Subject: Compact pneumatic semi-rotary drive

We supply handling components to machine builders, who bolt them into their own machines. We need a pneumatic semi-rotary drive that swings a gripper, flap or diverter between two set positions, 4,000 a year.

It runs on filtered air at 1.5 to 10 bar from the builder's 5/2 valve, at -10 to 60 °C. Theoretical torque is 5 N m at 6 bar and 8.3 N m at 10 bar. The heaviest load has 0.045 kg m² and turns at 180°/s with throttled exhaust. Light loads, up to 0.0015 kg m², turn at up to 980°/s. The output shaft also takes 120 N across its mid-length and 50 N along it.

Each end position must be set separately and without steps, for swings from 20° to 220°, with at least 5° of fine trim afterwards. The load should land softly, yet come to rest on a firm stop. A fitter must be able to copy a setting from one machine to the next without a gauge, and turn the vented shaft by hand from the rear. The machine's magnetic proximity switches need something to detect.

These interfaces are fixed:
- mounting face with four M6 threads on a 65 mm square and a centring spigot 30 f8, 4 mm high
- two M6 threads 40 mm apart on each side
- output shaft 12 g7, 30 mm long, with a DIN 6885 A 4x4x25 key and an M4 thread in its end
- two M5 air ports to ISO 16030

Behind the mounting face we have 70 mm. Everything, at any setting, must stay inside a 130 mm circle about the shaft. The mass limit is 800 g.

You make pneumatic drives, so you know the trade. We understand that you have no die-casting plant, and that one fitter builds each drive with hand tools and a small press.

## Design

## What the numbers ask for

Torque per unit of pressure sets the size: 5 N m at 0.6 MPa needs 8.3 cm³ swept per radian. Both load cases bring the same energy to a stop: ½ × 0.045 × 3.14² = 0.22 J for the heavy load, and ½ × 0.0015 × 17.1² = 0.22 J for the light one. One elastic cushion can serve both.

## One vane rather than a rack

A rack and pinion of 8 mm pitch radius needs 625 N, so a 36 mm bore, and 31 mm of travel for 220°. Pistons that clear the pinion at both ends, plus caps, make a body about 108 mm long. Stop screws covering 200° of adjustment add 14 mm at each end. That makes 136 mm, outside the 130 mm circle. Two vanes would double the torque but cannot swing 180°, because two dividers stand in the way.

A single vane turns the shaft directly. The chamber is 57 mm across and 25 mm wide round a 21 mm hub: 25 × (28.5² − 10.5²)/2, less the rounded corners, is 8.36 cm³ per radian. That gives 5.0 N m at 6 bar. The outer corners have a 6 mm radius, so that a soft lip can follow them.

## Splitting the chamber to save depth

With the whole chamber in the housing, the drive would use all 70 mm. Instead it reaches 10 mm into the 14.5 mm flange, and the front bearing sits partly in the spigot. Depth behind the mounting face is 60 mm.

The joint must not leak past the vane. A skirt on the housing, 4 mm long, centres in the flange and carries the whole cylindrical wall. The outer faces stand 0.1 mm apart, so the skirt's 2.6 mm land takes all the screw force. Four M4 screws give about 15 kN, or 31 MPa on the land. Air at 10 bar over the 63 mm recess lifts with only 3.1 kN. An O-ring on the skirt seals to the outside.

## Vane, divider and seals

Vane and divider are PA6-GF30 with TPU seals of 80 Shore A moulded round them. Each seal has two 0.6 mm lips that air presses on, one for each direction. The vane's seal continues as a ring on both hub faces, so the shaft needs no seals.

At 10 bar the vane's root carries 25 × 18²/2 = 4,050 N mm. A plain 4.4 mm blade would see 77 MPa at every stroke. Three ribs, 10.6 mm wide at the root, bring it to 23 MPa. Whether damp PA6-GF30 bears that in fatigue at 60 °C must be worked out before release.

The divider takes 435 N and stands on two hardened 4 mm pins. Play may leave one pin with everything. As a freely supported beam it then sees about 310 MPa, which hardened steel bears.

## Shaft and bearings

The shaft is nickel-plated 42CrMo4. At 8.3 N m its 12 mm end sees 25 MPa in torsion before the keyway's notch effect. Eight shallow splines drive vane and lever; one land is cut down, so both go on in one position only.

The air loads the bearings more than the customer does. With the vane opposite the divider, 10 bar acts on 39 × 25 mm of rotor and pushes with 960 N. The bearings stand 41 mm apart, and the front one takes 527 N of this. The 120 N side load adds 184 N and a stop up to 89 N, 800 N in all. A 6902 bearing would be stronger, but its 28 mm ring leaves 1 mm of wall in the 30 mm spigot. I stay with the 6802, 15 x 24 x 5, from a maker that rates it at 1 kN static or more.

Axial load runs through the shaft's collar one way, and through circlip, lever and rear bearing the other.

## Stops that slide, trim and cushion

Stops inside the chamber would hammer the plastic vane and could not be reached. Pins in a ring of holes would set in steps. So an aluminium lever on the shaft's rear meets two steel sleeves, each in a holder that slides round a T-slot. The slot lies between the housing's boss and a separate ring with marks every 2° on its face and round its rim, which help to repeat a setting.

I design each stop for 320 N, against 8.3 N m / 28 mm = 296 N at rest. The lever touches up to 31 mm out, so a holder must resist 10 N m. Its M5 screw, class 10.9 at 6.5 N m, pulls about 7.5 kN. With oiled friction of 0.1 at 22.25 mm radius, the holder's own face holds 16.7 N m, and the clamp piece below adds to it.

The sleeves have M10x1 threads: 3.2 turns trim 6°. A TPU buffer stands 4 mm out of each nose. Pressed flush it should push back with about 155 N and take about 0.3 J. At 6 bar the lever brings 5 N m / 28 mm = 179 N, or 166 N after the seals' 7 %, so it should just reach the steel.

## Making 4,000 a year

Flange, housing, ring and lever are 6061-T6, milled or turned and anodised. The chamber, seats and joint need turning anyway. The vane's mould opens along the shaft and fills through the bore, so the divider's seal wipes a hub without parting or weld line. The holders are investment cast in stainless steel 304, because their pocketed shape wastes bar. The clamp pieces are sintered and the sleeves turned from stainless 303. Bearings, pins, screws, nuts, O-ring, key, circlip and magnet are bought.

## Assembly, hoses and new seals

The dowel and divider pins are pressed into the flange, then the shaft with its front bearing from the output side. The vane is pressed on, the divider slides over its pins, and the greased housing closes the chamber. The clamp pieces must go under the boss's lip before the ring shuts the slot. Spring pin, four screws, lever, circlip and the two stops follow; the key comes last, after a leak and torque test.

Two hoses go to the M5 ports, 20° either side of the top. There is no cable. For service, the rear bearing slips on the shaft: with stops, lever and screws off, the housing lifts away.

## Check against the brief

- **Torque:** met in theory, 5.0 and 8.36 N m. The seals should take about 7 %.
- **1.5 bar:** 1.25 N m against an estimated drag below 0.35 N m; starting to be tested.
- **Temperature:** to be tested, mainly the TPU at both limits.
- **Both inertias and speeds:** to be tested. The buffer covers 0.22 J only while exhaust pressure balances the drive.
- **Shaft loads:** to be tested. The side load bends the shaft with 11 MPa at the collar, and air at 10 bar with up to 527 N × 18.5 mm, 42 MPa over the 13.3 mm spline core before notches, but the front bearing carries up to 800 N at 10 bar.
- **Swing:** met, from almost 0° to 246°, where the sleeves' tails are 5 mm apart; each end slides separately and without steps.
- **Trim:** met, 6°.
- **Soft landing on a firm stop:** missed at 1.5 bar; to be tested at 6 bar, where the margin is thin. Below 6 bar the buffer must be backed off by its set screw, at least three turns at 1.5 bar. The 1 mm left takes 0.3 J / 4² = 0.02 J of the 0.22 J: small hydraulic dampers must replace the buffers, at a higher price. Their force follows speed, so the slow heavy load and the fast light one each need their own, chosen for 1.5 to 10 bar.
- **Copying a setting:** met. Each of the two lower screws leaves 14° of the ring's face without marks, so the scale runs on unbroken round the rim. Read at the holder's front edge, it repeats a holder's place to about 1°. A notch in each sleeve's tail serves to count its turns from where its nose is flush with the holder; a quarter turn is 0.5°.
- **Turning by hand:** met by a socket for an 8 mm key.
- **Switches:** a 4 mm magnet in the lever; range to be tested.
- **Interfaces:** met: M6 threads on 65 mm and 40 mm, spigot 29.96 × 4 mm, plated shaft 11.99 × 30 mm with its key and M4 thread, two M5 ports.
- **Depth and circle:** met, 60 mm of 70 and, with the sleeves' noses flush with their holders, 118 mm of 130.
- **Mass:** met, 715 g of 800.
- **Volume, plant and labour:** plant met; no die casting, and only small presses and hand tools. Volume and labour aren't shown: machining and assembly times are still to be added up.

Some weak spots stay open. The lever has about 1° of play on its splines; air takes it up at each stop, but it may knock, so the splines need a closer fit. Only 1.2 mm of aluminium remains behind the divider pins' holes; the pressing force it bears has to be calculated. The lever runs in the open, so the machine's guard must cover it.

Nothing holds the load once the air is vented. An off-centre one could fall on someone, so the machine must lock or balance it, also for when the air fails, and the manual we pack with each drive must say so. I have yet to ask the customer whether the machines will have both this and the guard.

The dampers are not in the model below yet, and its release waits for them. Both must be chosen and tried, with sleeves and holders to suit, inside the 130 mm circle.

design.py (build123d, millimetres) builds the pieces and their assembly, and ends with product, the parts list, where each made piece names the folder of its shop programs. Its other words: bodies: what moves as one, the first standing still; joins: how the copies of a body hold; joints: a tree, each at 0 in the pose drawn; after: joints that move first; holds_by: the pair that keeps a setting, or hand, or load; flexible: thin and springy; stops: copies that meet at the end of a range; order: each copy with the way it comes from, and how far; show: about six seconds of the product at work; stands: false if it is held, hung or bolted down; mounted: what a wall, door or bench holds; comes_out: pulls right out; bends: pressed aside as the other moves; yearly: how many are made in a year; spec: the ratings, loads, sizes and flows of such a product; drives: what moves each axis; tools: tool points with their payload. Part 1 of 2:

FILE: design.py
"""Pneumatic semi-rotary vane drive, size 25, with two adjustable elastic stops.

Pieces are drawn with z along the shaft, toward the lever. In the drive, z = 0 is the joint between flange and housing.
"""
from functools import cache
from math import asin, atan2, ceil, cos, degrees, hypot, radians, sin, sqrt, tan

from build123d import *


# Threads and holes
PITCH = {4: 0.7, 5: 0.8, 6: 1.0, 10: 1.0}  # M4, M5, M6, M10x1
TAP_DRILL = {4: 3.3, 5: 4.2, 6: 5.0, 10: 9.0}
CLEARANCE = {4: 4.5, 5: 5.5}
DRILL_POINT = 140
EDGE, LEAD_IN = 0.5, 0.3  # chamfers on outer edges, and at the mouths of seats
TAP_LEAD = 2.5  # pitches at a tap's tip that cut no full thread
TIGHT, SLIP = 0.02, 0.1  # off a seat that grips a bought part, and on a hole that takes a pin by hand
SOCKET_PLAY = 0.05  # a hexagon socket over its key, as in ISO 4762

# Flange
FLANGE_W, FLANGE_T, FLANGE_CORNER_D = 83, 14.5, 106.5
MOUNT_M, MOUNT_PITCH, MOUNT_SINK = 6, 65, 6.8
SIDE_PITCH, SIDE_THREAD, SIDE_DRILLED = 40, 10, 12.5
SPIGOT_D, SPIGOT_H = 29.96, 4  # centring spigot 30 f8

# Chamber: the first moment of its section is 8.36 cm3 a radian, 5 N m at 6 bar
CHAMBER_D, CHAMBER_CORNER, HUB_D = 57, 6, 21
FLANGE_DEPTH, HOUSING_DEPTH = 10, 15
CHAMBER_W = FLANGE_DEPTH + HOUSING_DEPTH
CHAMBER_MID = CHAMBER_W / 2 - FLANGE_DEPTH
PASSAGE_D = 15.5  # round the shaft in both floors

# Joint: the housing's skirt centres in the flange and ends where the chamber's corner begins
# Its fine-turned end bears all of the screws' 15 kN, and so shuts the way round vane and divider; the O-ring behind it seals to the outside
SKIRT_D, SKIRT_L, SKIRT_PLAY, JOINT_GAP = 63, FLANGE_DEPTH - CHAMBER_CORNER, 0.04, 0.1
RECESS_LEAD, RECESS_LEAD_L, MOUTH_ROUND = 0.35, 0.9, 0.1  # the seals' round corners lead them in; a chamfer on their track would leak
ORING_ID, ORING_CORD, ORING_GROOVE_D, ORING_GROOVE_W, ORING_Z = 61, 1, 61.4, 1.3, -1.7  # ISO 3601 piston groove

# Bearings 6802
BEARING_ID, BEARING_OD, BEARING_W = 15, 24, 5
INNER_RING_D, OUTER_RING_BORE, SHIELD_BORE, SHIELD_RECESS = 17.9, 21.1, 18, 0.3
SEAT_D = BEARING_OD - 0.01  # M7
SEAT_CORNER = 0.2  # the tool's radius at the seat's shoulder, clear of the bearing's ISO 15 corner of 0.3
RELIEF_D, RELIEF_H = 21.5, 0.5  # the shoulder touches the outer ring only

# Housing
HOUSING_D, HOUSING_H, HOUSING_EDGE = 81, 17, 1
BOSS_D, FACE_Z, MOUTH_D, MOUTH_H = 39, 29.5, 27, 2
LIP_T, NECK_D, SLOT_FLOOR_Z = 3.5, 34, 19  # the undercut and the floor, 1 under the clamp screws' tips
PILOT_D, PILOT_PLAY = 55, 0.04  # centres the scale ring
PORT_M, PORT_ANGLE, PORT_Z, PORT_FACE_D, PORT_FACE_H = 5, 20, 7.5, 9, 0.4  # M5 air ports to ISO 16030
PORT_SINK, PORT_FULL_THREAD, PORT_DRILLED, ORIFICE_D = 5.6, 5, 8.5, 2.5
PORT_THREAD = PORT_FULL_THREAD + TAP_LEAD * PITCH[PORT_M]
BOLT_M, BOLT_L, BOLT_CIRCLE, BOLT_SEAT_D, BOLT_SEAT_H = 4, 35, 70, 8, 5
BOLT_SOCKET_D, BOLT_SOCKET_CORE, BOLT_SOCKET_H = 3.95, 2.85, 1.8  # hexalobular, ISO 10664 size 20
DOWEL_D, DOWEL_L, DOWEL_R, DOWEL_DRILL, DOWEL_DRILLED = 4, 10, 36, 3.8, 6.5  # one dowel clocks the housing

# Scale ring
RING_D, RING_BORE = 79, 50
RING_H = FACE_Z - HOUSING_H
TICK_STEP, TICK_END, TICK_GAP = 2, 128, 6.9  # degrees; the face has no ticks within the gap beside a screw, the rim has them all
TICK_IN, TICK_OUT, TICK_10_IN, TICK_30_OUT = 34, 36, 33, 38
TICK_DEPTH, TICK_LAND = 0.2, 0.02
STOP_PIN_D, STOP_PIN_L, STOP_PIN_WALL, STOP_PIN_SLIT, STOP_PIN_R, STOP_PIN_OUT = 5, 18, 1, 0.6, 31, 1.5
STOP_PIN_SEAT = STOP_PIN_L - STOP_PIN_OUT - RING_H  # depth in the housing

# Shaft
SHAFT_END_Z, SHAFT_EDGE, NICKEL = 45.5, 0.9, 0.005  # the fits are ground under by the plating
JOURNAL_D, PRESS_SEAT_D, PRESS_SEAT_L = BEARING_ID - 0.01 - 2 * NICKEL, BEARING_ID + 0.01 - 2 * NICKEL, 5.5  # plated g6, and m5 under the front bearing
SPLINES, SPLINE_W, SPLINE_ROOT, SPLINE_PHASE = 8, 2.5, 6.65, 22.5
MASTER_R, MASTER_W = 7.1, 4  # the land in line with the keyway is cut down, so that vane and lever go on in one position only
LEVER_PLAY, VANE_PLAY = 0.12, -0.04  # on the broached splines: the lever slides on, the vane is pressed on
SPLINE_START_Z, SPLINE_BORE = -FLANGE_DEPTH - 0.5, 13.8
SOCKET_AF, SOCKET_H, SOCKET_DRILL, SOCKET_DRILLED, SOCKET_SINK = 8 + SOCKET_PLAY, 10, 8.1, 13, 9.4  # for an ISO 2936 key
CLIP_GROOVE_D, CLIP_GROOVE_W = 14.3, 1.1  # DIN 471, 15 x 1
SHOULDER_D, SHOULDER_H, COLLAR_D, COLLAR_H = 17.8, 0.5, 20, 4
OUTPUT_D, OUTPUT_L = 11.99 - 2 * NICKEL, 30  # output end, plated 12 g7
KEY_W, KEY_L, KEYWAY_H = 4, 25, 2.5  # DIN 6885 A
END_M, END_THREAD, END_DRILLED, END_SINK = 4, 10, 13, 5
SHOULDER_Z = -FLANGE_T - SPIGOT_H
COLLAR_Z = SHOULDER_Z - SHOULDER_H - COLLAR_H
OUTPUT_Z = COLLAR_Z - OUTPUT_L
KEY_Z = COLLAR_Z - OUTPUT_L / 2

# Vane, divider and their seals; insets count from the chamber's wall
BLADE_T, BLADE_INSET, TONGUE_T, TONGUE_INSET, TONGUE_FILLET, ANCHOR_D = 4.4, 5, 2.6, 1.8, 0.6, 1.5
HUB_COLLAR_D, HUB_END_PLAY, DRAFT = 17.6, 0.2, 0.5
HUB_L, HUB_END_Z = CHAMBER_W - 2 * TONGUE_INSET, CHAMBER_W / 2 - HUB_END_PLAY
HUB_FOOT_D = HUB_D + 2 * HUB_L * tan(radians(DRAFT))  # toward the flange; one cone without a seam, which the divider's lips follow
RIB_T, RIB_PITCH, RIB_ROOT_W, RIB_FILLET, RIB_BLEND, BLADE_FILLET = 3, 5.4, 10.6, 0.5, 1.5, 1.5
DIVIDER_PIN_D, DIVIDER_PIN_L, DIVIDER_PIN_PITCH, DIVIDER_PIN_Y, DIVIDER_EYE_D = 4, 30, 11, 19, 7.5
DIVIDER_PIN_SEAT, DIVIDER_PIN_DRILLED = 2.8, 3.3  # the hardened pins are pressed into the flange's floor, and slip through the eyes and into the housing's
# Each seal has two thin lips, which the air in the groove behind them presses on; greased, they drag 0.2 N m vented and 0.35 N m at 6 bar
SEAL_HARDNESS, SQUEEZE, SEAL_LIP_T, HEEL_W, HEEL_INSET, BRIDGE_W, SEAL_CORNER = 80, 0.25, 0.6, 1.2, 0.3, 1.5, 0.3
NECK_W, NECK_INSET, NECK_H, SKIN_INSET = 2.2, 0.8, 0.3, 1.5  # the groove's root, and where it ends on the seal's side
RIDGE_D, RIDGE_W, RIDGE_LEAN = 20.5, 0.25, 0.1  # the lip on each hub face; squeezed, it swells out to the hub's size
RIDGE_FOOT_INSET = 0.5  # its back slopes down to the hub's collar, which holds it up against the air

# Lever
LEVER_Z, LEVER_T, LEVER_HUB_D, LEVER_FILLET, ARM_BLEND = 30, 12.5, 26.5, 3.5, 10
ARM_ROOT_W, ARM_TAPER_END, ARM_CORNER, ARM_TIP = 10.2, 25, 32.4, 33.8
CROWN_W, CROWN_AT, CROWN_R = 6.6, 28, 24  # the flanks are crowned, so that no edge strikes a sleeve's nose at any trim
CROWN_X = CROWN_W / 2 - CROWN_R  # of a crown's centre
LEVER_BOSS_H = LEVER_Z - FACE_Z + MOUTH_H  # reaches the rear bearing's inner ring
MAGNET_D, MAGNET_L, MAGNET_R, MAGNET_HOLE = 4, 2, 29.3, 4.1
CLIP_Z = LEVER_Z + LEVER_T
CLIP_T, CLIP_BACK, CLIP_OFFSET, CLIP_GAP = 1, 2.2, 0.5, 2.8
CLIP_LUG_W, CLIP_LUG_R, CLIP_EYE_D, CLIP_EYE_R, CLIP_EYE_ANGLE = 9.8, 10.5, 1.7, 8.8, 20

# Stop holders: x away from the shaft, y along the sleeve, z = 0 on the scale ring
HOLDER_H, HOLDER_FRONT, HOLDER_BACK, HOLDER_END, HOLDER_BULGE = 15.5, 9.4, 22.4, 35, 1.3
HOLDER_INNER_R, HOLDER_FLANK, HOLDER_HEEL, HOLDER_BELLY, HOLDER_BELLY_END = 15.6, 54.5, 38.5, 9, 22
HOLDER_WALL, HOLDER_ROUND, BARREL_D = 1.2, 0.5, 13  # the barrel round the sleeve is the pocket's floor
POCKET_START, POCKET_END, POCKET_H, PAD_START, PAD_BACK = 16.7, 29.7, 4.5, 24.7, 19.1
GROOVE_X, GROOVE_W, GROOVE_H = 31.7, 2, 0.5
DIMPLE_Y, DIMPLE_D, DIMPLE_H = 15.3, 2.5, 0.7
CLAMP_M, CLAMP_L, CLAMP_ANGLE, CLAMP_SEAT_D, CLAMP_SEAT_H, CLAMP_BOSS_D = 5, 20, 41, 9, 5, 10.8  # class 10.9, at 6.5 N m it draws 7.5 kN
SLOT_R = (BOSS_D + RING_BORE) / 4
LUG_H, LUG_PLAY, LUG_GAP, TOE_ANGLE = 3, 0.03, 9, 11.5  # two lugs run in the slot, from so many degrees beside the screw; the front one reaches on to its toe
CLAMP_SPAN = HOLDER_FLANK - CLAMP_ANGLE  # degrees to each side of the screw
CLAMP_T, CLAMP_PLAY, CLAMP_CORNER = 6, 0.25, 0.5

# Stop sleeves: z = 0 at the nose
SLEEVE_M, SLEEVE_L, SLEEVE_X, SLEEVE_Y, SLEEVE_Z, SLEEVE_EDGE, SLEEVE_SINK = 10, 40, 28, 8.5, 7.8, 0.6, 10.4
SLEEVE_AF, SLEEVE_SOCKET_H, SLEEVE_DRILL, SLEEVE_DRILLED, SLEEVE_SOCKET_SINK = 6 + SOCKET_PLAY, 6, 6.1, 8, 7.4  # for an ISO 2936 key
SLEEVE_MARK_W, SLEEVE_MARK_H = 0.8, 0.4  # a notch in the tail, to count the turns
SLEEVE_BORE, SLEEVE_BORE_H, NOSE_SINK, ADJUSTER_M, ADJUSTER_L = 6.2, 24, 6.4, 6, 10  # the bore takes the whole buffer when its screw is backed off
NUT_AF, NUT_T, NUT_TURN = 13, 3, {1: 18, -1: 38}
# Pressed flush, a buffer pushes back with 155 N, just under the lever's force at 6 bar, and takes 0.29 J: 0.045 kg m2 at 180 degrees a second brings 0.22 J
BUFFER_HARDNESS, BUFFER_OUT, BUFFER_TIP_D, BUFFER_D = 93, 4, 4.6, 5.2  # it cushions about the last 7.5 degrees
BUFFER_IN, BUFFER_ROOT_D, BUFFER_COLLAR_D, BUFFER_COLLAR_H = 20, 5.6, 6.45, 3

# Setting and travel, in degrees from straight down
LEVER_SET, HOLDER_SET = 1, 75.5
SWING, TRIM_TURNS = 246, 3.2  # these turns of a sleeve take 6 degrees off
NUT_TURNS = ceil((SLEEVE_Y + SLEEVE_L - HOLDER_BACK) / PITCH[SLEEVE_M])  # until a lock nut leaves its sleeve
STOP_LAG = degrees(asin((SLEEVE_Y - CROWN_R) / hypot(CROWN_AT, CROWN_X)) - atan2(CROWN_X, CROWN_AT))  # lever past the holder's x axis, on the nose
HOLDER_WIDE = SWING / 2 - STOP_LAG - HOLDER_SET  # move of a holder for the full swing
HOLDER_TOP = 180 - degrees(asin((HOLDER_BACK + STOP_PIN_D / 2) / STOP_PIN_R)) - HOLDER_SET  # against the spring pin


def polar(radius, angle):
    return radius * cos(radians(angle)), radius * sin(radians(angle))


def point_length(d, angle=DRILL_POINT):
    return d / 2 / tan(radians(angle / 2))


def hole_tool(*steps, sink=0, pointed=True):
    """The room of a stepped hole below z = 0. steps: (diameter, depth) from the mouth down; sink: diameter of its 90 degree chamfer."""
    mouth = steps[0][0]
    outline = [(0, 0), (max(sink, mouth) / 2, 0)] + ([(mouth / 2, (mouth - sink) / 2)] if sink else [])
    for (d, depth), (next_d, _) in zip(steps, [*steps[1:], (0, 0)]):
        drop = point_length(d - next_d) if pointed and (d, depth) == steps[-1] else 0
        outline += [(d / 2, -depth), (next_d / 2, -depth - drop)]
    with BuildPart() as tool:
        with BuildSketch(Plane.XZ):
            Polygon(*outline, align=None)
        revolve(axis=Axis.Z)
    return tool.part


def bearing_seat():
    return hole_tool((SEAT_D, BEARING_W), (RELIEF_D, BEARING_W + RELIEF_H), sink=SEAT_D + 2 * LEAD_IN, pointed=False)


def sector(inner, outer, start, end):
    """A piece of a ring about the origin, between two angles."""
    with BuildSketch() as arc:
        Circle(outer)
        Circle(inner, mode=Mode.SUBTRACT)
        Polygon((0, 0), polar(2 * outer, start), polar(2 * outer, end), align=None, mode=Mode.INTERSECT)
    return arc.sketch


def chamber_section(start, floor):
    """The part of the chamber between the joint and one floor."""
    with BuildSketch(Plane.XZ) as section:
        with Locations((0, floor)):
            Rectangle(CHAMBER_D / 2, CHAMBER_W, align=(Align.MIN, Align.MAX if floor > start else Align.MIN))
        fillet(section.vertices().sort_by_distance((CHAMBER_D, floor))[0], CHAMBER_CORNER)
        with Locations((0, (start + floor) / 2)):
            Rectangle(2 * CHAMBER_D, abs(floor - start), mode=Mode.INTERSECT)
    return section.sketch


def spline_bore(play, arm):
    """The splined hole of vane and lever; the master flat lies toward their arm, along +y (1) or -y (-1)."""
    with BuildSketch() as bore:
        Circle((JOURNAL_D + play) / 2)
        with PolarLocations(BEARING_ID / 2, SPLINES, SPLINE_PHASE):
            Rectangle(BEARING_ID / 2, SPLINE_W - play, mode=Mode.SUBTRACT)
        with Locations((0, arm * (MASTER_R + play / 2 + MASTER_W / 2))):
            Rectangle(MASTER_W, MASTER_W, mode=Mode.SUBTRACT)
        Circle(SPLINE_BORE / 2)
    return bore.sketch


def paddle(inset, root, x=0, corner=0):
    """The chamber's section from radius root outward, less inset all round, upright at x; corner chamfers its inner corners."""
    with BuildSketch(Plane.YZ.offset(x)) as outline:
        with Locations((root, 0)):
            Rectangle(CHAMBER_D / 2 - inset - root, CHAMBER_W - 2 * inset, align=(Align.MIN, Align.CENTER))
        fillet(outline.vertices().group_by(Axis.X)[-1], CHAMBER_CORNER - inset)
        if corner:
            chamfer(outline.vertices().group_by(Axis.X)[0], corner)
    return outline.sketch


def blade(blade_root, tongue_root):
    """A plate with a thinner tongue round it, on which the seal is moulded."""
    with BuildPart() as plate:
        extrude(paddle(BLADE_INSET, blade_root), BLADE_T / 2, both=True)
        extrude(paddle(TONGUE_INSET, tongue_root), TONGUE_T / 2, both=True)
        sides = plate.faces().filter_by(Plane.YZ).filter_by_position(Axis.X, -TONGUE_T / 2 - 0.1, TONGUE_T / 2 + 0.1)
        fillet([edge for side in sides for edge in side.inner_wires()[0].edges()], TONGUE_FILLET)
    return plate.part


def ribs(plan):
    """Three ribs across a blade, with rounded roots; plan is their outline along the shaft."""
    with BuildPart() as part:
        with BuildSketch(Plane.XZ) as section:
            Rectangle(BLADE_T, CHAMBER_W - 2 * BLADE_INSET)
            with GridLocations(0, RIB_PITCH, 1, 3):
                Rectangle(CHAMBER_D, RIB_T)
            fillet([v for v in section.vertices() if abs(v.X) < BLADE_T and abs(v.Y) < RIB_PITCH + RIB_T / 2 + RIB_FILLET], RIB_FILLET)
        extrude(amount=-CHAMBER_D / 2)
        extrude(plan, RIB_PITCH + RIB_T / 2 + RIB_FILLET, both=True, mode=Mode.INTERSECT)
    return part.part


BOLTS = [polar(BOLT_CIRCLE / 2, 45 + 90 * k) for k in range(4)]
DOWEL = (DOWEL_R, 0)
DIVIDER_PINS = [(side * DIVIDER_PIN_PITCH / 2, DIVIDER_PIN_Y) for side in (1, -1)]
MOUNTS = [(x * MOUNT_PITCH / 2, y * MOUNT_PITCH / 2) for x, y in ((1, 1), (-1, 1), (-1, -1), (1, -1))]
CLAMP_XY = polar(SLOT_R, CLAMP_ANGLE)
ANCHOR_INSET = (BLADE_INSET + TONGUE_INSET) / 2
ANCHORS = [(DIVIDER_PIN_Y, side * (CHAMBER_W / 2 - ANCHOR_INSET)) for side in (1, -1)] + [(CHAMBER_D / 2 - ANCHOR_INSET, side * RIB_PITCH / 2) for side in (1, -1)]
RIM_TICKS = range(-TICK_END, TICK_END + 1, TICK_STEP)
TICKS = [a for a in RIM_TICKS if abs(abs(a) % 90 - 45) > TICK_GAP]


def tick_ends(angle):
    """Inner and outer radius of the tick at that angle."""
    return (TICK_IN, TICK_30_OUT) if angle % 30 == 0 else (TICK_10_IN, TICK_OUT) if angle % 10 == 0 else (TICK_IN, TICK_OUT)


def make_flange():
    seat = bearing_seat()
    side_hole = hole_tool((MOUNT_M, SIDE_THREAD), (TAP_DRILL[MOUNT_M], SIDE_DRILLED), sink=MOUNT_SINK)
    dowel_hole = hole_tool((DOWEL_D - TIGHT, DOWEL_L / 2), (DOWEL_DRILL, DOWEL_DRILLED), sink=DOWEL_D + 2 * LEAD_IN)
    pin_hole = hole_tool((DIVIDER_PIN_D - TIGHT, DIVIDER_PIN_SEAT), (DOWEL_DRILL, DIVIDER_PIN_DRILLED), sink=DIVIDER_PIN_D + 2 * LEAD_IN, pointed=False)
    chamber = chamber_section(-SKIRT_L, -FLANGE_DEPTH)
    with BuildPart() as flange:
        with BuildSketch():
            Rectangle(FLANGE_W, FLANGE_W)
            Circle(FLANGE_CORNER_D / 2, mode=Mode.INTERSECT)
        extrude(amount=-FLANGE_T)
        chamfer(flange.edges().filter_by(Plane.XY), EDGE)
        with BuildSketch(Plane.XY.offset(-FLANGE_T)):
            Circle(SPIGOT_D / 2)
        extrude(amount=-SPIGOT_H)
        chamfer(flange.edges().group_by(Axis.Z)[0], EDGE)
        with BuildSketch(Plane.XZ):
            Polygon((0, 0), (0, -SKIRT_L), (SKIRT_D / 2, -SKIRT_L), (SKIRT_D / 2, -RECESS_LEAD_L), (SKIRT_D / 2 + RECESS_LEAD, 0), align=None)
        revolve(axis=Axis.Z, mode=Mode.SUBTRACT)
        revolve(chamber, Axis.Z, mode=Mode.SUBTRACT)
        with Locations((0, 0, -FLANGE_DEPTH)):
            CounterSinkHole(PASSAGE_D / 2, PASSAGE_D / 2 + LEAD_IN, counter_sink_angle=90)
        with Locations(Location((0, 0, SHOULDER_Z), (180, 0, 0))):
            add(seat, mode=Mode.SUBTRACT)
        with Locations(Plane.XY, Plane((0, 0, -FLANGE_T), z_dir=(0, 0, -1))), Locations(*MOUNTS):
            CounterSinkHole(MOUNT_M / 2, MOUNT_SINK / 2, counter_sink_angle=90)
        with Locations(*BOLTS):
            CounterSinkHole(BOLT_M / 2, BOLT_M / 2 + LEAD_IN, counter_sink_angle=90)
        with Locations(DOWEL):
            add(dowel_hole, mode=Mode.SUBTRACT)
        with Locations((0, 0, -FLANGE_DEPTH)), Locations(*DIVIDER_PINS):
            add(pin_hole, mode=Mode.SUBTRACT)
        with Locations(*[Plane((side * FLANGE_W / 2, y * SIDE_PITCH / 2, -FLANGE_T / 2), z_dir=(side, 0, 0)) for side in (1, -1) for y in (1, -1)]):
            add(side_hole, mode=Mode.SUBTRACT)
    return flange.part


def make_housing():
    mouth = hole_tool((MOUTH_D, MOUTH_H), sink=MOUTH_D + 2 * LEAD_IN, pointed=False)
    seat = bearing_seat()
    pin_hole = DOWEL_D + SLIP
    port = hole_tool((PORT_M, PORT_THREAD), (TAP_DRILL[PORT_M], PORT_DRILLED), sink=PORT_SINK)
    ports = [Plane((*polar(HOUSING_D / 2 - PORT_FACE_H, 90 + side * PORT_ANGLE), PORT_Z), z_dir=(*polar(1, 90 + side * PORT_ANGLE), 0)) for side in (1, -1)]
    pilot_r, skirt_r, lip_z = (PILOT_D - PILOT_PLAY) / 2, (SKIRT_D - SKIRT_PLAY) / 2, FACE_Z - LIP_T
    chamber = chamber_section(-SKIRT_L, HOUSING_DEPTH)
    with BuildPart() as housing:
        with BuildSketch(Plane.XZ) as section:
            Polygon((0, -SKIRT_L), (skirt_r, -SKIRT_L), (skirt_r, JOINT_GAP), (HOUSING_D / 2, JOINT_GAP), (HOUSING_D / 2, HOUSING_H), (pilot_r, HOUSING_H),
                    (pilot_r, SLOT_FLOOR_Z), (NECK_D / 2, SLOT_FLOOR_Z), (NECK_D / 2, lip_z), (BOSS_D / 2, lip_z), (BOSS_D / 2, FACE_Z), (0, FACE_Z), align=None)
            for corner, size in (((skirt_r, -SKIRT_L), LEAD_IN), ((HOUSING_D / 2, JOINT_GAP), EDGE), ((HOUSING_D / 2, HOUSING_H), HOUSING_EDGE),
                                 ((pilot_r, SLOT_FLOOR_Z), EDGE), ((BOSS_D / 2, FACE_Z), LEAD_IN)):
                chamfer(section.vertices().sort_by_distance(corner)[0], size)
            with Locations((ORING_GROOVE_D / 2, ORING_Z)):
                Rectangle(ORING_CORD, ORING_GROOVE_W, align=(Align.MIN, Align.CENTER), mode=Mode.SUBTRACT)
        revolve(axis=Axis.Z)
        revolve(chamber, Axis.Z, mode=Mode.SUBTRACT)
        fillet(housing.faces().sort_by(Axis.Z)[0].inner_wires()[0].edges(), MOUTH_ROUND)
        with Locations(Location((0, 0, HOUSING_DEPTH), (180, 0, 0))):
            CounterSinkHole(PASSAGE_D / 2, PASSAGE_D / 2 + LEAD_IN, counter_sink_angle=90)
        with Locations((0, 0, FACE_Z)):
            add(mouth, mode=Mode.SUBTRACT)
        with Locations((0, 0, FACE_Z - MOUTH_H)):
            add(seat, mode=Mode.SUBTRACT)
        with Locations(*BOLTS):
            Hole(CLEARANCE[BOLT_M] / 2)
        with Locations(Location((*DOWEL, JOINT_GAP), (180, 0, 0))):
            CounterSinkHole(pin_hole / 2, pin_hole / 2 + LEAD_IN, DOWEL_DRILLED, 90)
        with Locations(*[Location((x, y, HOUSING_DEPTH), (180, 0, 0)) for x, y in DIVIDER_PINS]):
            CounterSinkHole(pin_hole / 2, pin_hole / 2 + LEAD_IN, DIVIDER_PIN_SEAT, 90)
        with Locations((0, STOP_PIN_R, HOUSING_H)):
            CounterSinkHole(STOP_PIN_D / 2, STOP_PIN_D / 2 + LEAD_IN, STOP_PIN_SEAT, 90)
        with Locations(*ports):
            Cylinder(PORT_FACE_D / 2, 2 * PORT_FACE_H, align=(Align.CENTER, Align.CENTER, Align.MIN), mode=Mode.SUBTRACT)
            add(port, mode=Mode.SUBTRACT)
            Cylinder(ORIFICE_D / 2, (HOUSING_D - CHAMBER_D) / 2, align=(Align.CENTER, Align.CENTER, Align.MAX), mode=Mode.SUBTRACT)
    return housing.part


def make_scale_ring():
    with BuildPart() as ring:
        with BuildSketch(Plane.XZ) as section:
            Polygon((PILOT_D / 2, 0), (RING_D / 2, 0), (RING_D / 2, RING_H), (RING_BORE / 2, RING_H), (RING_BORE / 2, RING_H - LIP_T), (PILOT_D / 2, RING_H - LIP_T), align=None)
            chamfer(section.vertices().group_by(Axis.Y)[0], EDGE)
            chamfer(section.vertices().group_by(Axis.Y)[-1], LEAD_IN)
        revolve(axis=Axis.Z)
        with Locations((0, 0, RING_H)):
            with Locations(*BOLTS):
                CounterBoreHole(CLEARANCE[BOLT_M] / 2, BOLT_SEAT_D / 2, BOLT_SEAT_H)
            with Locations((0, STOP_PIN_R)):
                CounterSinkHole(STOP_PIN_D / 2, STOP_PIN_D / 2 + LEAD_IN, counter_sink_angle=90)
        with BuildSketch(Plane.XY.offset(RING_H)):
            for angle in TICKS:
                inner, outer = tick_ends(angle)
                with Locations(polar((inner + outer) / 2, angle - 90)):
                    SlotOverall(outer - inner, 2 * TICK_DEPTH, rotation=angle - 90)
        extrude(amount=TICK_LAND - TICK_DEPTH, taper=45, mode=Mode.SUBTRACT)
        for inner, outer in sorted(set(map(tick_ends, RIM_TICKS))):  # on the rim, as long as on the face
            with BuildSketch(Plane.XY.offset(RING_H)):
                for angle in [a for a in RIM_TICKS if tick_ends(a) == (inner, outer)]:
                    with Locations(polar(RING_D / 2, angle - 90)):
                        Rectangle(sqrt(2) * TICK_DEPTH, sqrt(2) * TICK_DEPTH, rotation=angle - 45)
            extrude(amount=inner - outer, mode=Mode.SUBTRACT)
    return ring.part


def make_shaft():
    socket_hole = hole_tool((SOCKET_DRILL, SOCKET_DRILLED), sink=SOCKET_SINK)
    end_hole = hole_tool((END_M, END_THREAD), (TAP_DRILL[END_M], END_DRILLED), sink=END_SINK)
    r, collar_top, seat_end = JOURNAL_D / 2, SHOULDER_Z - SHOULDER_H, SHOULDER_Z + PRESS_SEAT_L
    with BuildPart() as shaft:
        with BuildSketch(Plane.XZ) as section:
            Polygon((0, OUTPUT_Z), (OUTPUT_D / 2, OUTPUT_Z), (OUTPUT_D / 2, COLLAR_Z), (COLLAR_D / 2, COLLAR_Z), (COLLAR_D / 2, collar_top), (SHOULDER_D / 2, collar_top),
                    (SHOULDER_D / 2, SHOULDER_Z), (PRESS_SEAT_D / 2, SHOULDER_Z), (PRESS_SEAT_D / 2, seat_end), (r, seat_end + EDGE), (r, SHAFT_END_Z), (0, SHAFT_END_Z), align=None)
            for corner, size in (((OUTPUT_D / 2, OUTPUT_Z), EDGE), ((COLLAR_D / 2, COLLAR_Z), EDGE), ((r, SHAFT_END_Z), SHAFT_EDGE)):
                chamfer(section.vertices().sort_by_distance(corner)[0], size)
            with Locations((CLIP_GROOVE_D / 2, CLIP_Z)):
                Rectangle(r, CLIP_GROOVE_W, align=Align.MIN, mode=Mode.SUBTRACT)
        revolve(axis=Axis.Z)
        with BuildSketch(*[Plane.YZ.rotated((0, 0, SPLINE_PHASE + 360 / SPLINES * k)).offset(SPLINE_ROOT) for k in range(SPLINES)]):
            SlotCenterPoint((0, SHAFT_END_Z), (0, SPLINE_START_Z), SPLINE_W)
        extrude(amount=r, mode=Mode.SUBTRACT)
        with BuildSketch(Plane.XZ.offset(MASTER_R)):
            SlotCenterPoint((0, SHAFT_END_Z), (0, SPLINE_START_Z), MASTER_W)
        extrude(amount=r, mode=Mode.SUBTRACT)
        with BuildSketch(Plane.XZ.offset(OUTPUT_D / 2)):
            with Locations((0, KEY_Z)):
                SlotOverall(KEY_L, KEY_W - TIGHT, rotation=90)
        extrude(amount=-KEYWAY_H, mode=Mode.SUBTRACT)
        with Locations((0, 0, SHAFT_END_Z)):
            add(socket_hole, mode=Mode.SUBTRACT)
        with BuildSketch(Plane.XY.offset(SHAFT_END_Z)):
            RegularPolygon(SOCKET_AF / 2, 6, major_radius=False)
        extrude(amount=-SOCKET_H, mode=Mode.SUBTRACT)
        with Locations(Location((0, 0, OUTPUT_Z), (180, 0, 0))):
            add(end_hole, mode=Mode.SUBTRACT)
    return shaft.part


@cache
def vane_body():
    """The vane before its bore. The blade points along +y, z = 0 is the middle of the chamber"""
    tip, plate = CHAMBER_D / 2 - BLADE_INSET, blade(HUB_D / 4, HUB_D / 8)
    with BuildSketch() as root:
        Circle(HUB_D / 2)
        Rectangle(BLADE_T, HUB_D / 2 + 2 * BLADE_FILLET, align=(Align.CENTER, Align.MIN))
        fillet(root.vertices().filter_by_position(Axis.Y, HUB_COLLAR_D / 2, HUB_D / 2), BLADE_FILLET)
    with BuildSketch() as plan:
        Polygon((RIB_ROOT_W / 2, HUB_D / 4), (RIB_ROOT_W / 2, HUB_D / 2), (BLADE_T / 2, tip - 1), (-BLADE_T / 2, tip - 1), (-RIB_ROOT_W / 2, HUB_D / 2), (-RIB_ROOT_W / 2, HUB_D / 4), align=None)
        Circle(HUB_D / 2)
        fillet(plan.vertices().filter_by_position(Axis.Y, HUB_D / 4, HUB_D / 2), RIB_BLEND)
    gussets = ribs(plan.sketch)
    with BuildPart() as vane:
        Cone(HUB_FOOT_D / 2, HUB_D / 2, HUB_L)
        extrude(root.sketch, CHAMBER_W / 2 - BLADE_INSET, both=True)
        Cylinder(HUB_COLLAR_D / 2, 2 * HUB_END_Z)
        add(plate)
        add(gussets)
        with BuildSketch(Plane.YZ):
            with Locations(*ANCHORS):
                Circle(ANCHOR_D / 2)
        extrude(amount=BLADE_T, both=True, mode=Mode.SUBTRACT)
    return vane.part


@cache
def make_vane():
    body, bore = vane_body(), spline_bore(VANE_PLAY, 1)
    with BuildPart() as vane:
        add(body)
        extrude(bore, CHAMBER_W, both=True, mode=Mode.SUBTRACT)
        with Locations((0, 0, HUB_END_Z), Location((0, 0, -HUB_END_Z), (180, 0, 0))):
            CounterSinkHole(SPLINE_ROOT, BEARING_ID / 2 + LEAD_IN, counter_sink_angle=90)
    return vane.part


def lipped_band(on_hub):
    """A seal round the chamber's section, its two lips drawn into the walls by their squeeze. on_hub: it has lips on the hub too. A bridge at the tip takes the gate."""
    def outline(x, inset):
        return paddle(inset, sqrt((HUB_D / 2 + inset) ** 2 - x ** 2), x, SEAL_CORNER) if on_hub else paddle(inset, HUB_D / 4 + inset, x)

    outside = [outline(x, inset) for x, inset in ((-BLADE_T / 2, -SQUEEZE), (-HEEL_W / 2, HEEL_INSET), (HEEL_W / 2, HEEL_INSET), (BLADE_T / 2, -SQUEEZE))]
    lip_back = [outline(NECK_W / 2, NECK_INSET), outline(BLADE_T / 2, SEAL_LIP_T - SQUEEZE)]
    skin = [outline(NECK_W / 2, NECK_INSET + NECK_H), outline(BLADE_T / 2, SKIN_INSET)]
    with BuildPart() as grooves:
        loft(lip_back, ruled=True)
        loft(skin, ruled=True, mode=Mode.SUBTRACT)
        mirror(about=Plane.YZ)
    with BuildPart() as band:
        loft(outside, ruled=True)
        with Locations((0, CHAMBER_D / 2 + SQUEEZE, 0)):
            Box(BLADE_T, SEAL_LIP_T, BRIDGE_W, align=(Align.CENTER, Align.MAX, Align.CENTER))
        add(grooves.part, mode=Mode.SUBTRACT)
    return band.part


def make_vane_seal():
    # One piece round the blade's edge and both hub faces
    band, vane, floor = lipped_band(False), make_vane(), CHAMBER_W / 2
    with BuildPart() as seal:
        add(band)
        Cylinder(RIDGE_D / 2 - RIDGE_W / 2, 2 * CHAMBER_W, mode=Mode.SUBTRACT)
        with BuildSketch(Plane.XZ):
            for side, hub_r in ((1, HUB_D / 2), (-1, HUB_FOOT_D / 2)):
                ring = [(HUB_COLLAR_D / 2, HUB_L / 2), (hub_r, HUB_L / 2), (hub_r - RIDGE_LEAN, floor), (RIDGE_D / 2, floor + SQUEEZE), (RIDGE_D / 2 - RIDGE_W, floor + SQUEEZE),
                        (HUB_COLLAR_D / 2, floor - RIDGE_FOOT_INSET)]
                Polygon(*[(r, side * z) for r, z in ring[::side]], align=None)
        revolve(axis=Axis.Z)
        add(vane, mode=Mode.SUBTRACT)
    return seal.part


@cache
def make_divider():
    # Stands along +y between the ports, z = 0 is the middle of the chamber
    with BuildSketch() as plan:
        with Locations((0, DIVIDER_PIN_Y)):
            SlotCenterToCenter(DIVIDER_PIN_PITCH, DIVIDER_EYE_D)
    eyes, plate, eye_r = ribs(plan.sketch), blade(HUB_D / 2 + BLADE_INSET, HUB_D / 2 + TONGUE_INSET), (DIVIDER_PIN_D + SLIP) / 2
    with BuildPart() as divider:
        add(plate)
        add(eyes)
        with BuildSketch(Plane.YZ):
            with Locations(*ANCHORS, *[(HUB_D / 2 + ANCHOR_INSET, side * RIB_PITCH / 2) for side in (1, -1)]):
                Circle(ANCHOR_D / 2)
        extrude(amount=BLADE_T, both=True, mode=Mode.SUBTRACT)
        with Locations((0, 0, RIB_PITCH + RIB_T / 2), Location((0, 0, -RIB_PITCH - RIB_T / 2), (0, 180, 0))), Locations(*DIVIDER_PINS):
            CounterSinkHole(eye_r, eye_r + EDGE, counter_sink_angle=90)
    return divider.part


def make_divider_seal():
    # Frames the divider and presses on the wall, both floors and the vane's hub; its chamfered corners lead it over the hub
    band, divider = lipped_band(True), make_divider()
    with BuildPart() as seal:
        add(band)
        add(divider, mode=Mode.SUBTRACT)
    return seal.part


def lever_outline():
    """The arm points along -y."""
    waist, corner = [(CROWN_X + sqrt(CROWN_R ** 2 - (r - CROWN_AT) ** 2), -r) for r in (ARM_TAPER_END, ARM_CORNER)]
    with BuildSketch() as outline:
        with BuildLine():
            Polyline((0, 0), (ARM_ROOT_W / 2, 0), (ARM_ROOT_W / 2, 2 - LEVER_HUB_D / 2), waist)
            RadiusArc(waist, corner, CROWN_R)
            Line(corner, (0, -ARM_TIP))
            mirror(about=Plane.YZ)
        make_face()
        Circle(LEVER_HUB_D / 2)
        fillet([v for v in outline.vertices() if abs(v.X) < ARM_ROOT_W and -LEVER_HUB_D / 2 < v.Y < 0], LEVER_FILLET)
        fillet(outline.vertices().filter_by_position(Axis.Y, -ARM_TAPER_END - 1, 1 - ARM_TAPER_END), ARM_BLEND)
    return outline.sketch


def make_lever():
    with BuildPart() as lever:
        extrude(lever_outline(), LEVER_T)
        chamfer(lever.edges().filter_by(Plane.XY), LEAD_IN)
        Cylinder(SHOULDER_D / 2, LEVER_BOSS_H, align=(Align.CENTER, Align.CENTER, Align.MAX))
        extrude(spline_bore(LEVER_PLAY, -1), 2 * LEVER_T, both=True, mode=Mode.SUBTRACT)
        with Locations(Location((0, 0, -LEVER_BOSS_H), (180, 0, 0))):
            CounterSinkHole(SPLINE_BORE / 2, BEARING_ID / 2 + LEAD_IN, counter_sink_angle=90)
        with Locations((0, -MAGNET_R, LEVER_T)):
            Hole(MAGNET_HOLE / 2, MAGNET_L)
    return lever.part


@cache
def holder_body():
    """The right holder's outside, before its holes."""
    tip, heel = polar(HOLDER_INNER_R, HOLDER_FLANK), polar(HOLDER_INNER_R, HOLDER_HEEL)
    apex, outer = (HOLDER_BACK / tan(radians(HOLDER_FLANK)), HOLDER_BACK), HOLDER_END + 2 * HOLDER_BULGE
    front, back = HOLDER_FRONT + HOLDER_WALL, HOLDER_BACK - HOLDER_WALL
    with BuildPart(mode=Mode.PRIVATE) as pocket:
        with BuildSketch(Plane.XY.offset(HOLDER_H)) as mouth:
            Polygon((POCKET_START, front), (PAD_START, front), (PAD_START, PAD_BACK), (POCKET_END, PAD_BACK), (POCKET_END, back), (POCKET_START, back), align=None)
            with Locations(CLAMP_XY):
                Circle(CLAMP_BOSS_D / 2, mode=Mode.SUBTRACT)
            fillet(mouth.vertices(), HOLDER_ROUND)
        extrude(amount=-POCKET_H)
        with Locations((SLEEVE_X, 0, SLEEVE_Z)):
            Cylinder(BARREL_D / 2, 2 * HOLDER_BACK, rotation=(90, 0, 0), mode=Mode.SUBTRACT)
    with BuildPart() as body:
        with BuildSketch():
            with BuildLine():
                Polyline((HOLDER_BELLY_END, HOLDER_FRONT), (outer, HOLDER_FRONT), (outer, HOLDER_BACK), apex, tip)
                RadiusArc(tip, heel, HOLDER_INNER_R)
                ThreePointArc(heel, (CLAMP_XY[0], HOLDER_BELLY), (HOLDER_BELLY_END, HOLDER_FRONT))
            make_face()
        extrude(amount=HOLDER_H)
        with BuildSketch(Plane.XZ):
            with BuildLine():
                ThreePointArc((HOLDER_END, 0), (HOLDER_END + HOLDER_BULGE, HOLDER_H / 2), (HOLDER_END, HOLDER_H))
                Polyline((HOLDER_END, HOLDER_H), (outer, HOLDER_H), (outer, 0), (HOLDER_END, 0))
            make_face()
        extrude(amount=-HOLDER_BACK, mode=Mode.SUBTRACT)
        fillet(body.edges().group_by(Axis.Z)[-1] + body.faces().sort_by(Axis.X)[-1].edges().filter_by(GeomType.CIRCLE), HOLDER_ROUND)
        add(pocket.part, mode=Mode.SUBTRACT)
        with BuildSketch(Plane.XZ):
            with Locations((GROOVE_X, HOLDER_H)):
                Trapezoid(GROOVE_W + 2 * GROOVE_H, 2 * GROOVE_H, 45, rotation=180)
        extrude(amount=-HOLDER_BACK, mode=Mode.SUBTRACT)
    return body.part


def holder_lug(side, play):
    """The lug behind the screw (side 1) or in front of it (side -1)."""
    return sector(BOSS_D / 2 + play, RING_BORE / 2 - play, *sorted((CLAMP_ANGLE + side * LUG_GAP, HOLDER_FLANK if side == 1 else TOE_ANGLE)))


@cache
def make_right_holder():
    body, dimple = holder_body(), hole_tool((DIMPLE_D, DIMPLE_H))
    with BuildPart() as holder:
        add(body)
        for side in (1, -1):
            extrude(holder_lug(side, LUG_PLAY), LUG_H, dir=(0, 0, -1))
        with Locations((*CLAMP_XY, HOLDER_H)):
            CounterBoreHole(CLEARANCE[CLAMP_M] / 2, CLAMP_SEAT_D / 2, CLAMP_SEAT_H)
        with Locations((SLEEVE_X, DIMPLE_Y, HOLDER_H)):
            add(dimple, mode=Mode.SUBTRACT)
        with Locations(Plane((SLEEVE_X, HOLDER_BACK, SLEEVE_Z), z_dir=(0, 1, 0))):
            CounterSinkHole(SLEEVE_M / 2, SLEEVE_SINK / 2, counter_sink_angle=90)
    return holder.part


def make_left_holder():
    right = make_right_holder()
    with BuildPart() as holder:
        add(right)
        mirror(about=Plane.YZ, mode=Mode.REPLACE)
    return holder.part


def clamp_outline():
    """About the screw; the shaft lies toward -x. The slot's two walls keep it from turning with the screw."""
    arc = sector(NECK_D / 2 + CLAMP_PLAY, PILOT_D / 2 - CLAMP_PLAY, -CLAMP_SPAN, CLAMP_SPAN)
    with BuildSketch() as outline:
        with Locations((-SLOT_R, 0)):
            add(arc)
        fillet(outline.vertices(), CLAMP_CORNER)
    return outline.sketch


def make_clamp_piece():
    with BuildPart() as piece:
        extrude(clamp_outline(), CLAMP_T / 2, both=True)
        with Locations((0, 0, CLAMP_T / 2), Location((0, 0, -CLAMP_T / 2), (180, 0, 0))):
            CounterSinkHole(CLAMP_M / 2, CLAMP_M / 2 + LEAD_IN, counter_sink_angle=90)
    return piece.part


def make_stop_sleeve():
    bore = hole_tool((SLEEVE_BORE, SLEEVE_BORE_H), sink=NOSE_SINK)
    socket_hole = hole_tool((SLEEVE_DRILL, SLEEVE_DRILLED), sink=SLEEVE_SOCKET_SINK)
    with BuildPart() as sleeve:
        Cylinder(SLEEVE_M / 2, SLEEVE_L, align=(Align.CENTER, Align.CENTER, Align.MIN))
        chamfer(sleeve.edges().filter_by(GeomType.CIRCLE), SLEEVE_EDGE)
        Hole(ADJUSTER_M / 2)
        with Locations(Rot(180, 0, 0)):
            add(bore, mode=Mode.SUBTRACT)
        with Locations((0, 0, SLEEVE_L)):
            Box(SLEEVE_MARK_W, SLEEVE_M / 2, 2 * SLEEVE_MARK_H, align=(Align.CENTER, Align.MAX, Align.CENTER), mode=Mode.SUBTRACT)
            add(socket_hole, mode=Mode.SUBTRACT)
        with BuildSketch(Plane.XY.offset(SLEEVE_L)):
            RegularPolygon(SLEEVE_AF / 2, 6, major_radius=False)
        extrude(amount=-SLEEVE_SOCKET_H, mode=Mode.SUBTRACT)
    return sleeve.part


def make_buffer():
    """z = 0 lies in the sleeve's nose. The collar is tight in the bore; the stem has room to swell."""
    collar_z = BUFFER_IN - BUFFER_COLLAR_H
    with BuildPart() as buffer:
        with BuildSketch(Plane.XZ) as section:
            Polygon((0, -BUFFER_OUT), (BUFFER_TIP_D / 2, -BUFFER_OUT), (BUFFER_D / 2, 0), (BUFFER_ROOT_D / 2, collar_z - 1), (BUFFER_COLLAR_D / 2, collar_z),
                    (BUFFER_COLLAR_D / 2, BUFFER_IN - 1), (BUFFER_ROOT_D / 2, BUFFER_IN), (0, BUFFER_IN), align=None)
            fillet(section.vertices().sort_by_distance((BUFFER_TIP_D / 2, -BUFFER_OUT))[0], EDGE)
        revolve(axis=Axis.Z)
    return buffer.part


# Bought parts
def cap_screw(m, length, socket, depth):
    with BuildPart() as screw:
        Cylinder({4: 7, 5: 8.5}[m] / 2, m, align=(Align.CENTER, Align.CENTER, Align.MIN))
        chamfer(screw.edges().sort_by(Axis.Z)[-1], m / 12)
        Cylinder(m / 2, length, align=(Align.CENTER, Align.CENTER, Align.MAX))
        chamfer(screw.edges().sort_by(Axis.Z)[0], 0.7 * PITCH[m])
        with BuildSketch(Plane.XY.offset(m)):
            add(socket)
        extrude(amount=-depth, mode=Mode.SUBTRACT)
    return screw.part


def make_clamp_screw():
    """ISO 4762."""
    with BuildSketch() as socket:
        RegularPolygon(0.4 * CLAMP_M, 6, major_radius=False)
    return cap_screw(CLAMP_M, CLAMP_L, socket.sketch, 0.55 * CLAMP_M)


def make_housing_screw():
    """ISO 14579."""
    flute = BOLT_SOCKET_D / 6
    with BuildSketch() as socket:
        Circle(BOLT_SOCKET_D / 2)
        with PolarLocations(BOLT_SOCKET_CORE / 2 + flute, 6, 30):
            Circle(flute, mode=Mode.SUBTRACT)
        fillet(socket.vertices().filter_by(lambda v: abs(v.Y) > 0.01), flute / 3)
    return cap_screw(BOLT_M, BOLT_L, socket.sketch, BOLT_SOCKET_H)


def make_buffer_screw():
    """ISO 4026."""
    with BuildPart() as screw:
        Cylinder(ADJUSTER_M / 2, ADJUSTER_L, align=(Align.CENTER, Align.CENTER, Align.MAX))
        chamfer(screw.edges().sort_by(Axis.Z)[0], 0.7 * PITCH[ADJUSTER_M])
        with BuildSketch():
            RegularPolygon(ADJUSTER_M / 4, 6, major_radius=False)
        extrude(amount=-0.6 * ADJUSTER_M, mode=Mode.SUBTRACT)
    return screw.part


def make_lock_nut():
    with BuildPart() as nut:
        with BuildSketch(Plane.XZ) as section:
            Rectangle(NUT_AF / 2 + 1.2, NUT_T, align=Align.MIN)
            for corner in section.vertices().group_by(Axis.X)[-1]:
                Polygon((NUT_AF / 2, corner.Y), (corner.X, corner.Y), (corner.X, abs(corner.Y - EDGE)), align=None, mode=Mode.SUBTRACT)
        revolve(axis=Axis.Z)
        with BuildSketch():
            RegularPolygon(NUT_AF / 2, 6, major_radius=False)
        extrude(amount=NUT_T, mode=Mode.INTERSECT)
        with Locations((0, 0, NUT_T)):
            CounterSinkHole(SLEEVE_M / 2, SLEEVE_SINK / 2, counter_sink_angle=90)
    return nut.part


def make_pin(d, length, edge):
    """ISO 2338 and ISO 8734 pins, and the magnet."""
    with BuildPart() as pin:
        Cylinder(d / 2, length, align=(Align.CENTER, Align.CENTER, Align.MIN))
        chamfer(pin.edges().filter_by(GeomType.CIRCLE), edge)
    return pin.part


def make_spring_pin():
    """ISO 8752, as fitted."""
    with BuildPart() as pin:
        Cylinder(STOP_PIN_D / 2, STOP_PIN_L, align=(Align.CENTER, Align.CENTER, Align.MIN))
        chamfer(pin.edges().filter_by(GeomType.CIRCLE), EDGE)
        Hole(STOP_PIN_D / 2 - STOP_PIN_WALL)
        Box(STOP_PIN_D, STOP_PIN_SLIT, STOP_PIN_L, align=(Align.MIN, Align.CENTER, Align.MIN), mode=Mode.SUBTRACT)
    return pin.part


def make_inner_ring():
    with BuildPart() as ring:
        Cylinder(INNER_RING_D / 2, BEARING_W, align=(Align.CENTER, Align.CENTER, Align.MIN))
        Hole(BEARING_ID / 2)
    return ring.part


def make_outer_ring():
    """With its balls and shields."""
    with BuildPart() as ring:
        Cylinder(BEARING_OD / 2, BEARING_W, align=(Align.CENTER, Align.CENTER, Align.MIN))
        Hole(SHIELD_BORE / 2)
        with Locations((0, 0, 0), (0, 0, BEARING_W)):
            Cylinder(OUTER_RING_BORE / 2, 2 * SHIELD_RECESS, mode=Mode.SUBTRACT)
    return ring.part


def make_o_ring():
    with BuildPart() as ring:
        Torus((ORING_ID + ORING_CORD) / 2, ORING_CORD / 2)
    return ring.part


def make_circlip():
    """DIN 471, as fitted; the gap lies toward -y."""
    with BuildPart() as clip:
        with BuildSketch() as outline:
            Circle(CLIP_LUG_R)
            Rectangle(CLIP_LUG_W, CLIP_LUG_R, align=(Align.CENTER, Align.MAX), mode=Mode.INTERSECT)
            with Locations((0, CLIP_OFFSET)):
                Circle(CLIP_GROOVE_D / 2 + CLIP_BACK - CLIP_OFFSET)
            Circle(CLIP_GROOVE_D / 2, mode=Mode.SUBTRACT)
            Rectangle(CLIP_GAP, 2 * CLIP_LUG_R, align=(Align.CENTER, Align.MAX), mode=Mode.SUBTRACT)
            fillet([v for v in outline.vertices() if v.Y < 0 and hypot(v.X, v.Y) > CLIP_GROOVE_D / 2 + LEAD_IN], CLIP_T)
            with Locations(*[polar(CLIP_EYE_R, side * CLIP_EYE_ANGLE - 90) for side in (1, -1)]):
                Circle(CLIP_EYE_D / 2, mode=Mode.SUBTRACT)
        extrude(amount=CLIP_T)
    return clip.part


def make_key():
    """DIN 6885 A."""
    with BuildPart() as key:
        with BuildSketch():
            SlotOverall(KEY_L, KEY_W, rotation=90)
        extrude(amount=KEY_W)
    return key.part

# Places. The shaft lies along y, with the lever toward -y; side 1 is the right stop, side -1 the left.
DRIVE = Pos(0, 0, FLANGE_W / 2) * Rot(90, 0, 0)
ROTOR = DRIVE * Rot(0, 0, LEVER_SET)
VANE = ROTOR * Pos(0, 0, CHAMBER_MID) * Rot(0, 0, 180)
BEARING_ZS = (SHOULDER_Z, FACE_Z - MOUTH_H - BEARING_W)
SIDES = (1, -1)
HOLDER = {side: DRIVE * Pos(0, 0, FACE_Z) * Rot(0, 0, side * (HOLDER_SET - 90)) for side in SIDES}
SLEEVE = {side: HOLDER[side] * Pos(side * SLEEVE_X, SLEEVE_Y, SLEEVE_Z) * Rot(-90, 0, 0) for side in SIDES}
CLAMP = {side: HOLDER[side] * Rot(0, 0, 90 - side * (90 - CLAMP_ANGLE)) * Pos(SLOT_R, 0, 0) for side in SIDES}

if __name__ == "__main__":
    housing_screw, clamp_screw = make_housing_screw(), make_clamp_screw()
    dowel, divider_pin = make_pin(DOWEL_D, DOWEL_L, 0.4), make_pin(DIVIDER_PIN_D, DIVIDER_PIN_L, 0.4)
    inner_ring, outer_ring, clamp_piece = make_inner_ring(), make_outer_ring(), make_clamp_piece()
    sleeve, buffer, buffer_screw, lock_nut = make_stop_sleeve(), make_buffer(), make_buffer_screw(), make_lock_nut()
    assembly = Compound(children=[
        DRIVE * make_flange(),  # Flange-1
        DRIVE * make_housing(),  # Housing-1
        DRIVE * Pos(0, 0, HOUSING_H) * make_scale_ring(),  # Scale ring-1
        *[DRIVE * Pos(x, y, FACE_Z - BOLT_SEAT_H) * housing_screw for x, y in BOLTS],  # Housing screw
        DRIVE * Pos(*DOWEL, -DOWEL_L / 2) * dowel,  # Dowel-1
        DRIVE * Pos(0, STOP_PIN_R, HOUSING_H - STOP_PIN_SEAT) * Rot(0, 0, 30) * make_spring_pin(),  # Spring pin-1
        DRIVE * Pos(0, 0, ORING_Z) * make_o_ring(),  # O-ring-1
        DRIVE * Pos(0, 0, CHAMBER_MID) * make_divider(),  # Divider-1
        DRIVE * Pos(0, 0, CHAMBER_MID) * make_divider_seal(),  # Divider seal-1
        *[DRIVE * Pos(x, y, -FLANGE_DEPTH - DIVIDER_PIN_SEAT) * divider_pin for x, y in DIVIDER_PINS],  # Divider pin
        *[DRIVE * Pos(0, 0, z) * outer_ring for z in BEARING_ZS],  # Bearing outer ring
        *[ROTOR * Pos(0, 0, z) * inner_ring for z in BEARING_ZS],  # Bearing inner ring
        ROTOR * make_shaft(),  # Shaft-1
        ROTOR * Pos(0, KEYWAY_H - OUTPUT_D / 2, KEY_Z) * Rot(90, 0, 0) * make_key(),  # Key-1
        VANE * make_vane(),  # Vane-1
        VANE * make_vane_seal(),  # Vane seal-1
        ROTOR * Pos(0, 0, LEVER_Z) * make_lever(),  # Lever-1
        ROTOR * Pos(0, -MAGNET_R, CLIP_Z - MAGNET_L) * make_pin(MAGNET_D, MAGNET_L, 0.15),  # Magnet-1
        ROTOR * Pos(0, 0, CLIP_Z + (CLIP_GROOVE_W - CLIP_T) / 2) * make_circlip(),  # Circlip-1
        HOLDER[1] * make_right_holder(),  # Right holder-1
        HOLDER[-1] * make_left_holder(),  # Left holder-1
        *[CLAMP[side] * Pos(0, 0, -LIP_T - CLAMP_T / 2) * clamp_piece for side in SIDES],  # Clamp piece
        *[CLAMP[side] * Pos(0, 0, HOLDER_H - CLAMP_SEAT_H) * clamp_screw for side in SIDES],  # Clamp screw
        *[SLEEVE[side] * sleeve for side in SIDES],  # Stop sleeve
        *[SLEEVE[side] * buffer for side in SIDES],  # Buffer
        *[SLEEVE[side] * Pos(0, 0, BUFFER_IN + ADJUSTER_L) * buffer_screw for side in SIDES],  # Buffer screw
        *[SLEEVE[side] * Pos(0, 0, HOLDER_BACK - SLEEVE_Y) * Rot(0, 0, NUT_TURN[side]) * lock_nut for side in SIDES],  # Lock nut
    ])


def spot(place, x=0, y=0, z=0):
    """A point of a placed frame."""
    return [round(v, 3) for v in (place * Pos(x, y, z)).position]


def way(place, x=0, y=0, z=1):
    """A direction of a placed frame."""
    return [round(v, 5) for v in (place * Pos(x, y, z)).position - place.position]


def thread(m, male, start, end):
    return {"male": male, "d": m, "pitch": PITCH[m], "from": list(start), "to": list(end)}


def stop_steps(side, holder, k):
    """One stop is built aside and then screwed to its clamp piece."""
    tail, nose = way(SLEEVE[side]), way(SLEEVE[side], z=-1)
    return [
        {"group": f"stop {k}", "steps": [
            {"group": f"sleeve {k}", "steps": [
                {"put": [f"Stop sleeve-{k}"]},
                {"put": [f"Buffer screw-{k}"], "from": nose, "travel": 35},
                {"put": [f"Buffer-{k}"], "from": nose, "travel": 25}]},
            {"put": [holder]},
            {"put": [f"@sleeve {k}"], "from": tail, "travel": 25},
            {"put": [f"Lock nut-{k}"], "from": tail, "travel": 30}]},
        {"put": [f"@stop {k}"], "from": REAR, "travel": 25},
        {"put": [f"Clamp screw-{k}"], "from": REAR, "travel": 30}]


REAR, FRONT = way(DRIVE), way(DRIVE, z=-1)
CENTRE = spot(DRIVE)
STOPS = (("right", 1, "Right holder-1", 1), ("left", -1, "Left holder-1", 2))
WIDE_OPEN = {"right stop": HOLDER_WIDE, "left stop": HOLDER_WIDE}
AS_SET = HOLDER_SET + STOP_LAG
ALUMINIUM = {"material": "aluminium 6061-T6", "finish": "aluminium"}
BEARING = {"bought": "BEARING 6802"}
SEAL = {"material": "TPU", "hardness": f"{SEAL_HARDNESS} Shore A", "finish": "blue plastic"}

# Supply: air at 1.5 to 10 bar from the machine's 5/2 valve, through the two M5 ports. The right port turns the lever to the left, the left port to the right.
# The drive has no electric part and no cable; the lever's magnet is there for the machine's proximity switches.
# The lever runs in the open, and the machine's guard must cover it.
product = {
    "name": "Pneumatic semi-rotary vane drive, size 25",
    "yearly": 4000,
    "pieces": {
        "Flange": {"folder": "flange", **ALUMINIUM},
        "Housing": {"folder": "housing", **ALUMINIUM},
        "Scale ring": {"folder": "scale_ring", **ALUMINIUM},
        "Lever": {"folder": "lever", **ALUMINIUM},
        "Shaft": {"folder": "shaft", "material": "alloy steel 42CrMo4", "finish": "nickel"},
        "Vane": {"folder": "vane", "material": "PA6-GF30", "finish": "black plastic"},
        "Vane seal": {"folder": "vane_seal", **SEAL},
        "Divider": {"folder": "divider", "material": "PA6-GF30", "finish": "black plastic"},
        "Divider seal": {"folder": "divider_seal", **SEAL},
        **{f"{name.title()} holder": {"folder": f"{name}_holder", "material": "stainless steel 304", "finish": "stainless steel",
                                      "threads": [thread(SLEEVE_M, False, (side * SLEEVE_X, HOLDER_BACK, SLEEVE_Z), (side * SLEEVE_X, HOLDER_FRONT, SLEEVE_Z))]} for name, side, _, _ in STOPS},
        "Clamp piece": {"folder": "clamp_piece", "material": "sintered steel", "finish": "blackened steel"},
        "Stop sleeve": {"folder": "stop_sleeve", "material": "stainless steel 303", "finish": "stainless steel", "threads": [thread(SLEEVE_M, True, (0, 0, 0), (0, 0, SLEEVE_L))]},
        "Buffer": {"folder": "buffer", "material": "TPU", "hardness": f"{BUFFER_HARDNESS} Shore A", "finish": "black rubber"},
        "Housing screw": {"bought": f"hexalobular socket cap screw ISO 14579 M{BOLT_M}x{BOLT_L}", "material": "steel", "finish": "zinc steel", "grams": 4.4,
                          "threads": [thread(BOLT_M, True, (0, 0, 0), (0, 0, -BOLT_L))]},
        "Clamp screw": {"bought": f"ISO4762 M{CLAMP_M}x{CLAMP_L}", "class": "10.9", "finish": "zinc steel"},
        "Buffer screw": {"bought": f"ISO4026 M{ADJUSTER_M}x{ADJUSTER_L}", "finish": "blackened steel"},  # with a nylon locking patch
        "Lock nut": {"bought": "hexagon lock nut M10x1, 13 AF x 3", "material": "steel", "finish": "zinc steel", "grams": 1.6, "threads": [thread(SLEEVE_M, False, (0, 0, 0), (0, 0, NUT_T))]},
        "Dowel": {"bought": f"ISO2338 {DOWEL_D}x{DOWEL_L}"},
        "Divider pin": {"bought": f"hardened dowel pin ISO 8734 A {DIVIDER_PIN_D}x{DIVIDER_PIN_L}", "material": "bearing steel 100Cr6", "finish": "steel", "grams": 2.9},
        "Spring pin": {"bought": f"slotted spring pin ISO 8752 {STOP_PIN_D}x{STOP_PIN_L}", "material": "spring steel", "finish": "blackened steel", "grams": 1.7},
        "O-ring": {"bought": f"ORING {ORING_ID}x{ORING_CORD}", "material": "rubber NBR"},
        "Bearing outer ring": BEARING,
        "Bearing inner ring": BEARING,
        "Key": {"bought": f"parallel key DIN 6885 A {KEY_W}x{KEY_W}x{KEY_L}", "material": "steel C45", "finish": "steel", "grams": 3},
        "Magnet": {"bought": f"MAGNET {MAGNET_D}x{MAGNET_L}", "finish": "grey paint"},
        "Circlip": {"bought": "circlip DIN 471 15x1", "material": "spring steel", "finish": "zinc steel", "grams": 0.7, "flexible": True},
    },
    "bodies": {
        "frame": ["Flange-1", "Housing-1", "Scale ring-1", "Divider-1", "Divider seal-1"],
        # The rear bearing's inner ring is a slip fit, so that the housing lifts off for new seals
        "rotor": ["Shaft-1", "Key-1", "Vane-1", "Vane seal-1", "Lever-1", "Magnet-1", "Circlip-1", "Bearing inner ring-1", "Bearing inner ring-2"],
        **{f"{name} holder": [holder, f"Clamp piece-{k}", f"Clamp screw-{k}"] for name, _, holder, k in STOPS},
        **{f"{name} nut": [f"Lock nut-{k}"] for name, _, _, k in STOPS},
        # Under 6 bar a buffer screw is backed off through the sleeve's socket, by 3 turns at 1.5 bar, so that the lever still lands; here it stays as set
        **{f"{name} sleeve": [f"Stop sleeve-{k}", f"Buffer-{k}", f"Buffer screw-{k}"] for name, _, _, k in STOPS},
    },
    "joins": [
        ["Bearing outer ring-1", "Flange-1", "press"], ["Bearing outer ring-2", "Housing-1", "press"],
        ["Bearing inner ring-1", "Shaft-1", "press"], ["Vane-1", "Shaft-1", "press"],
        ["Dowel-1", "Flange-1", "press"], ["Divider pin-1", "Flange-1", "press"], ["Divider pin-2", "Flange-1", "press"],
        ["Spring pin-1", "Scale ring-1", "press"], ["Spring pin-1", "Housing-1", "press"],  # 5.5 across when free; drawn as fitted
        ["Vane seal-1", "Vane-1", "overmould"], ["Divider seal-1", "Divider-1", "overmould"],
        ["Key-1", "Shaft-1", "press"], ["Magnet-1", "Lever-1", "glue"], ["Circlip-1", "Shaft-1", "snap"],
        ["Buffer-1", "Stop sleeve-1", "press"], ["Buffer-2", "Stop sleeve-2", "press"],
    ],
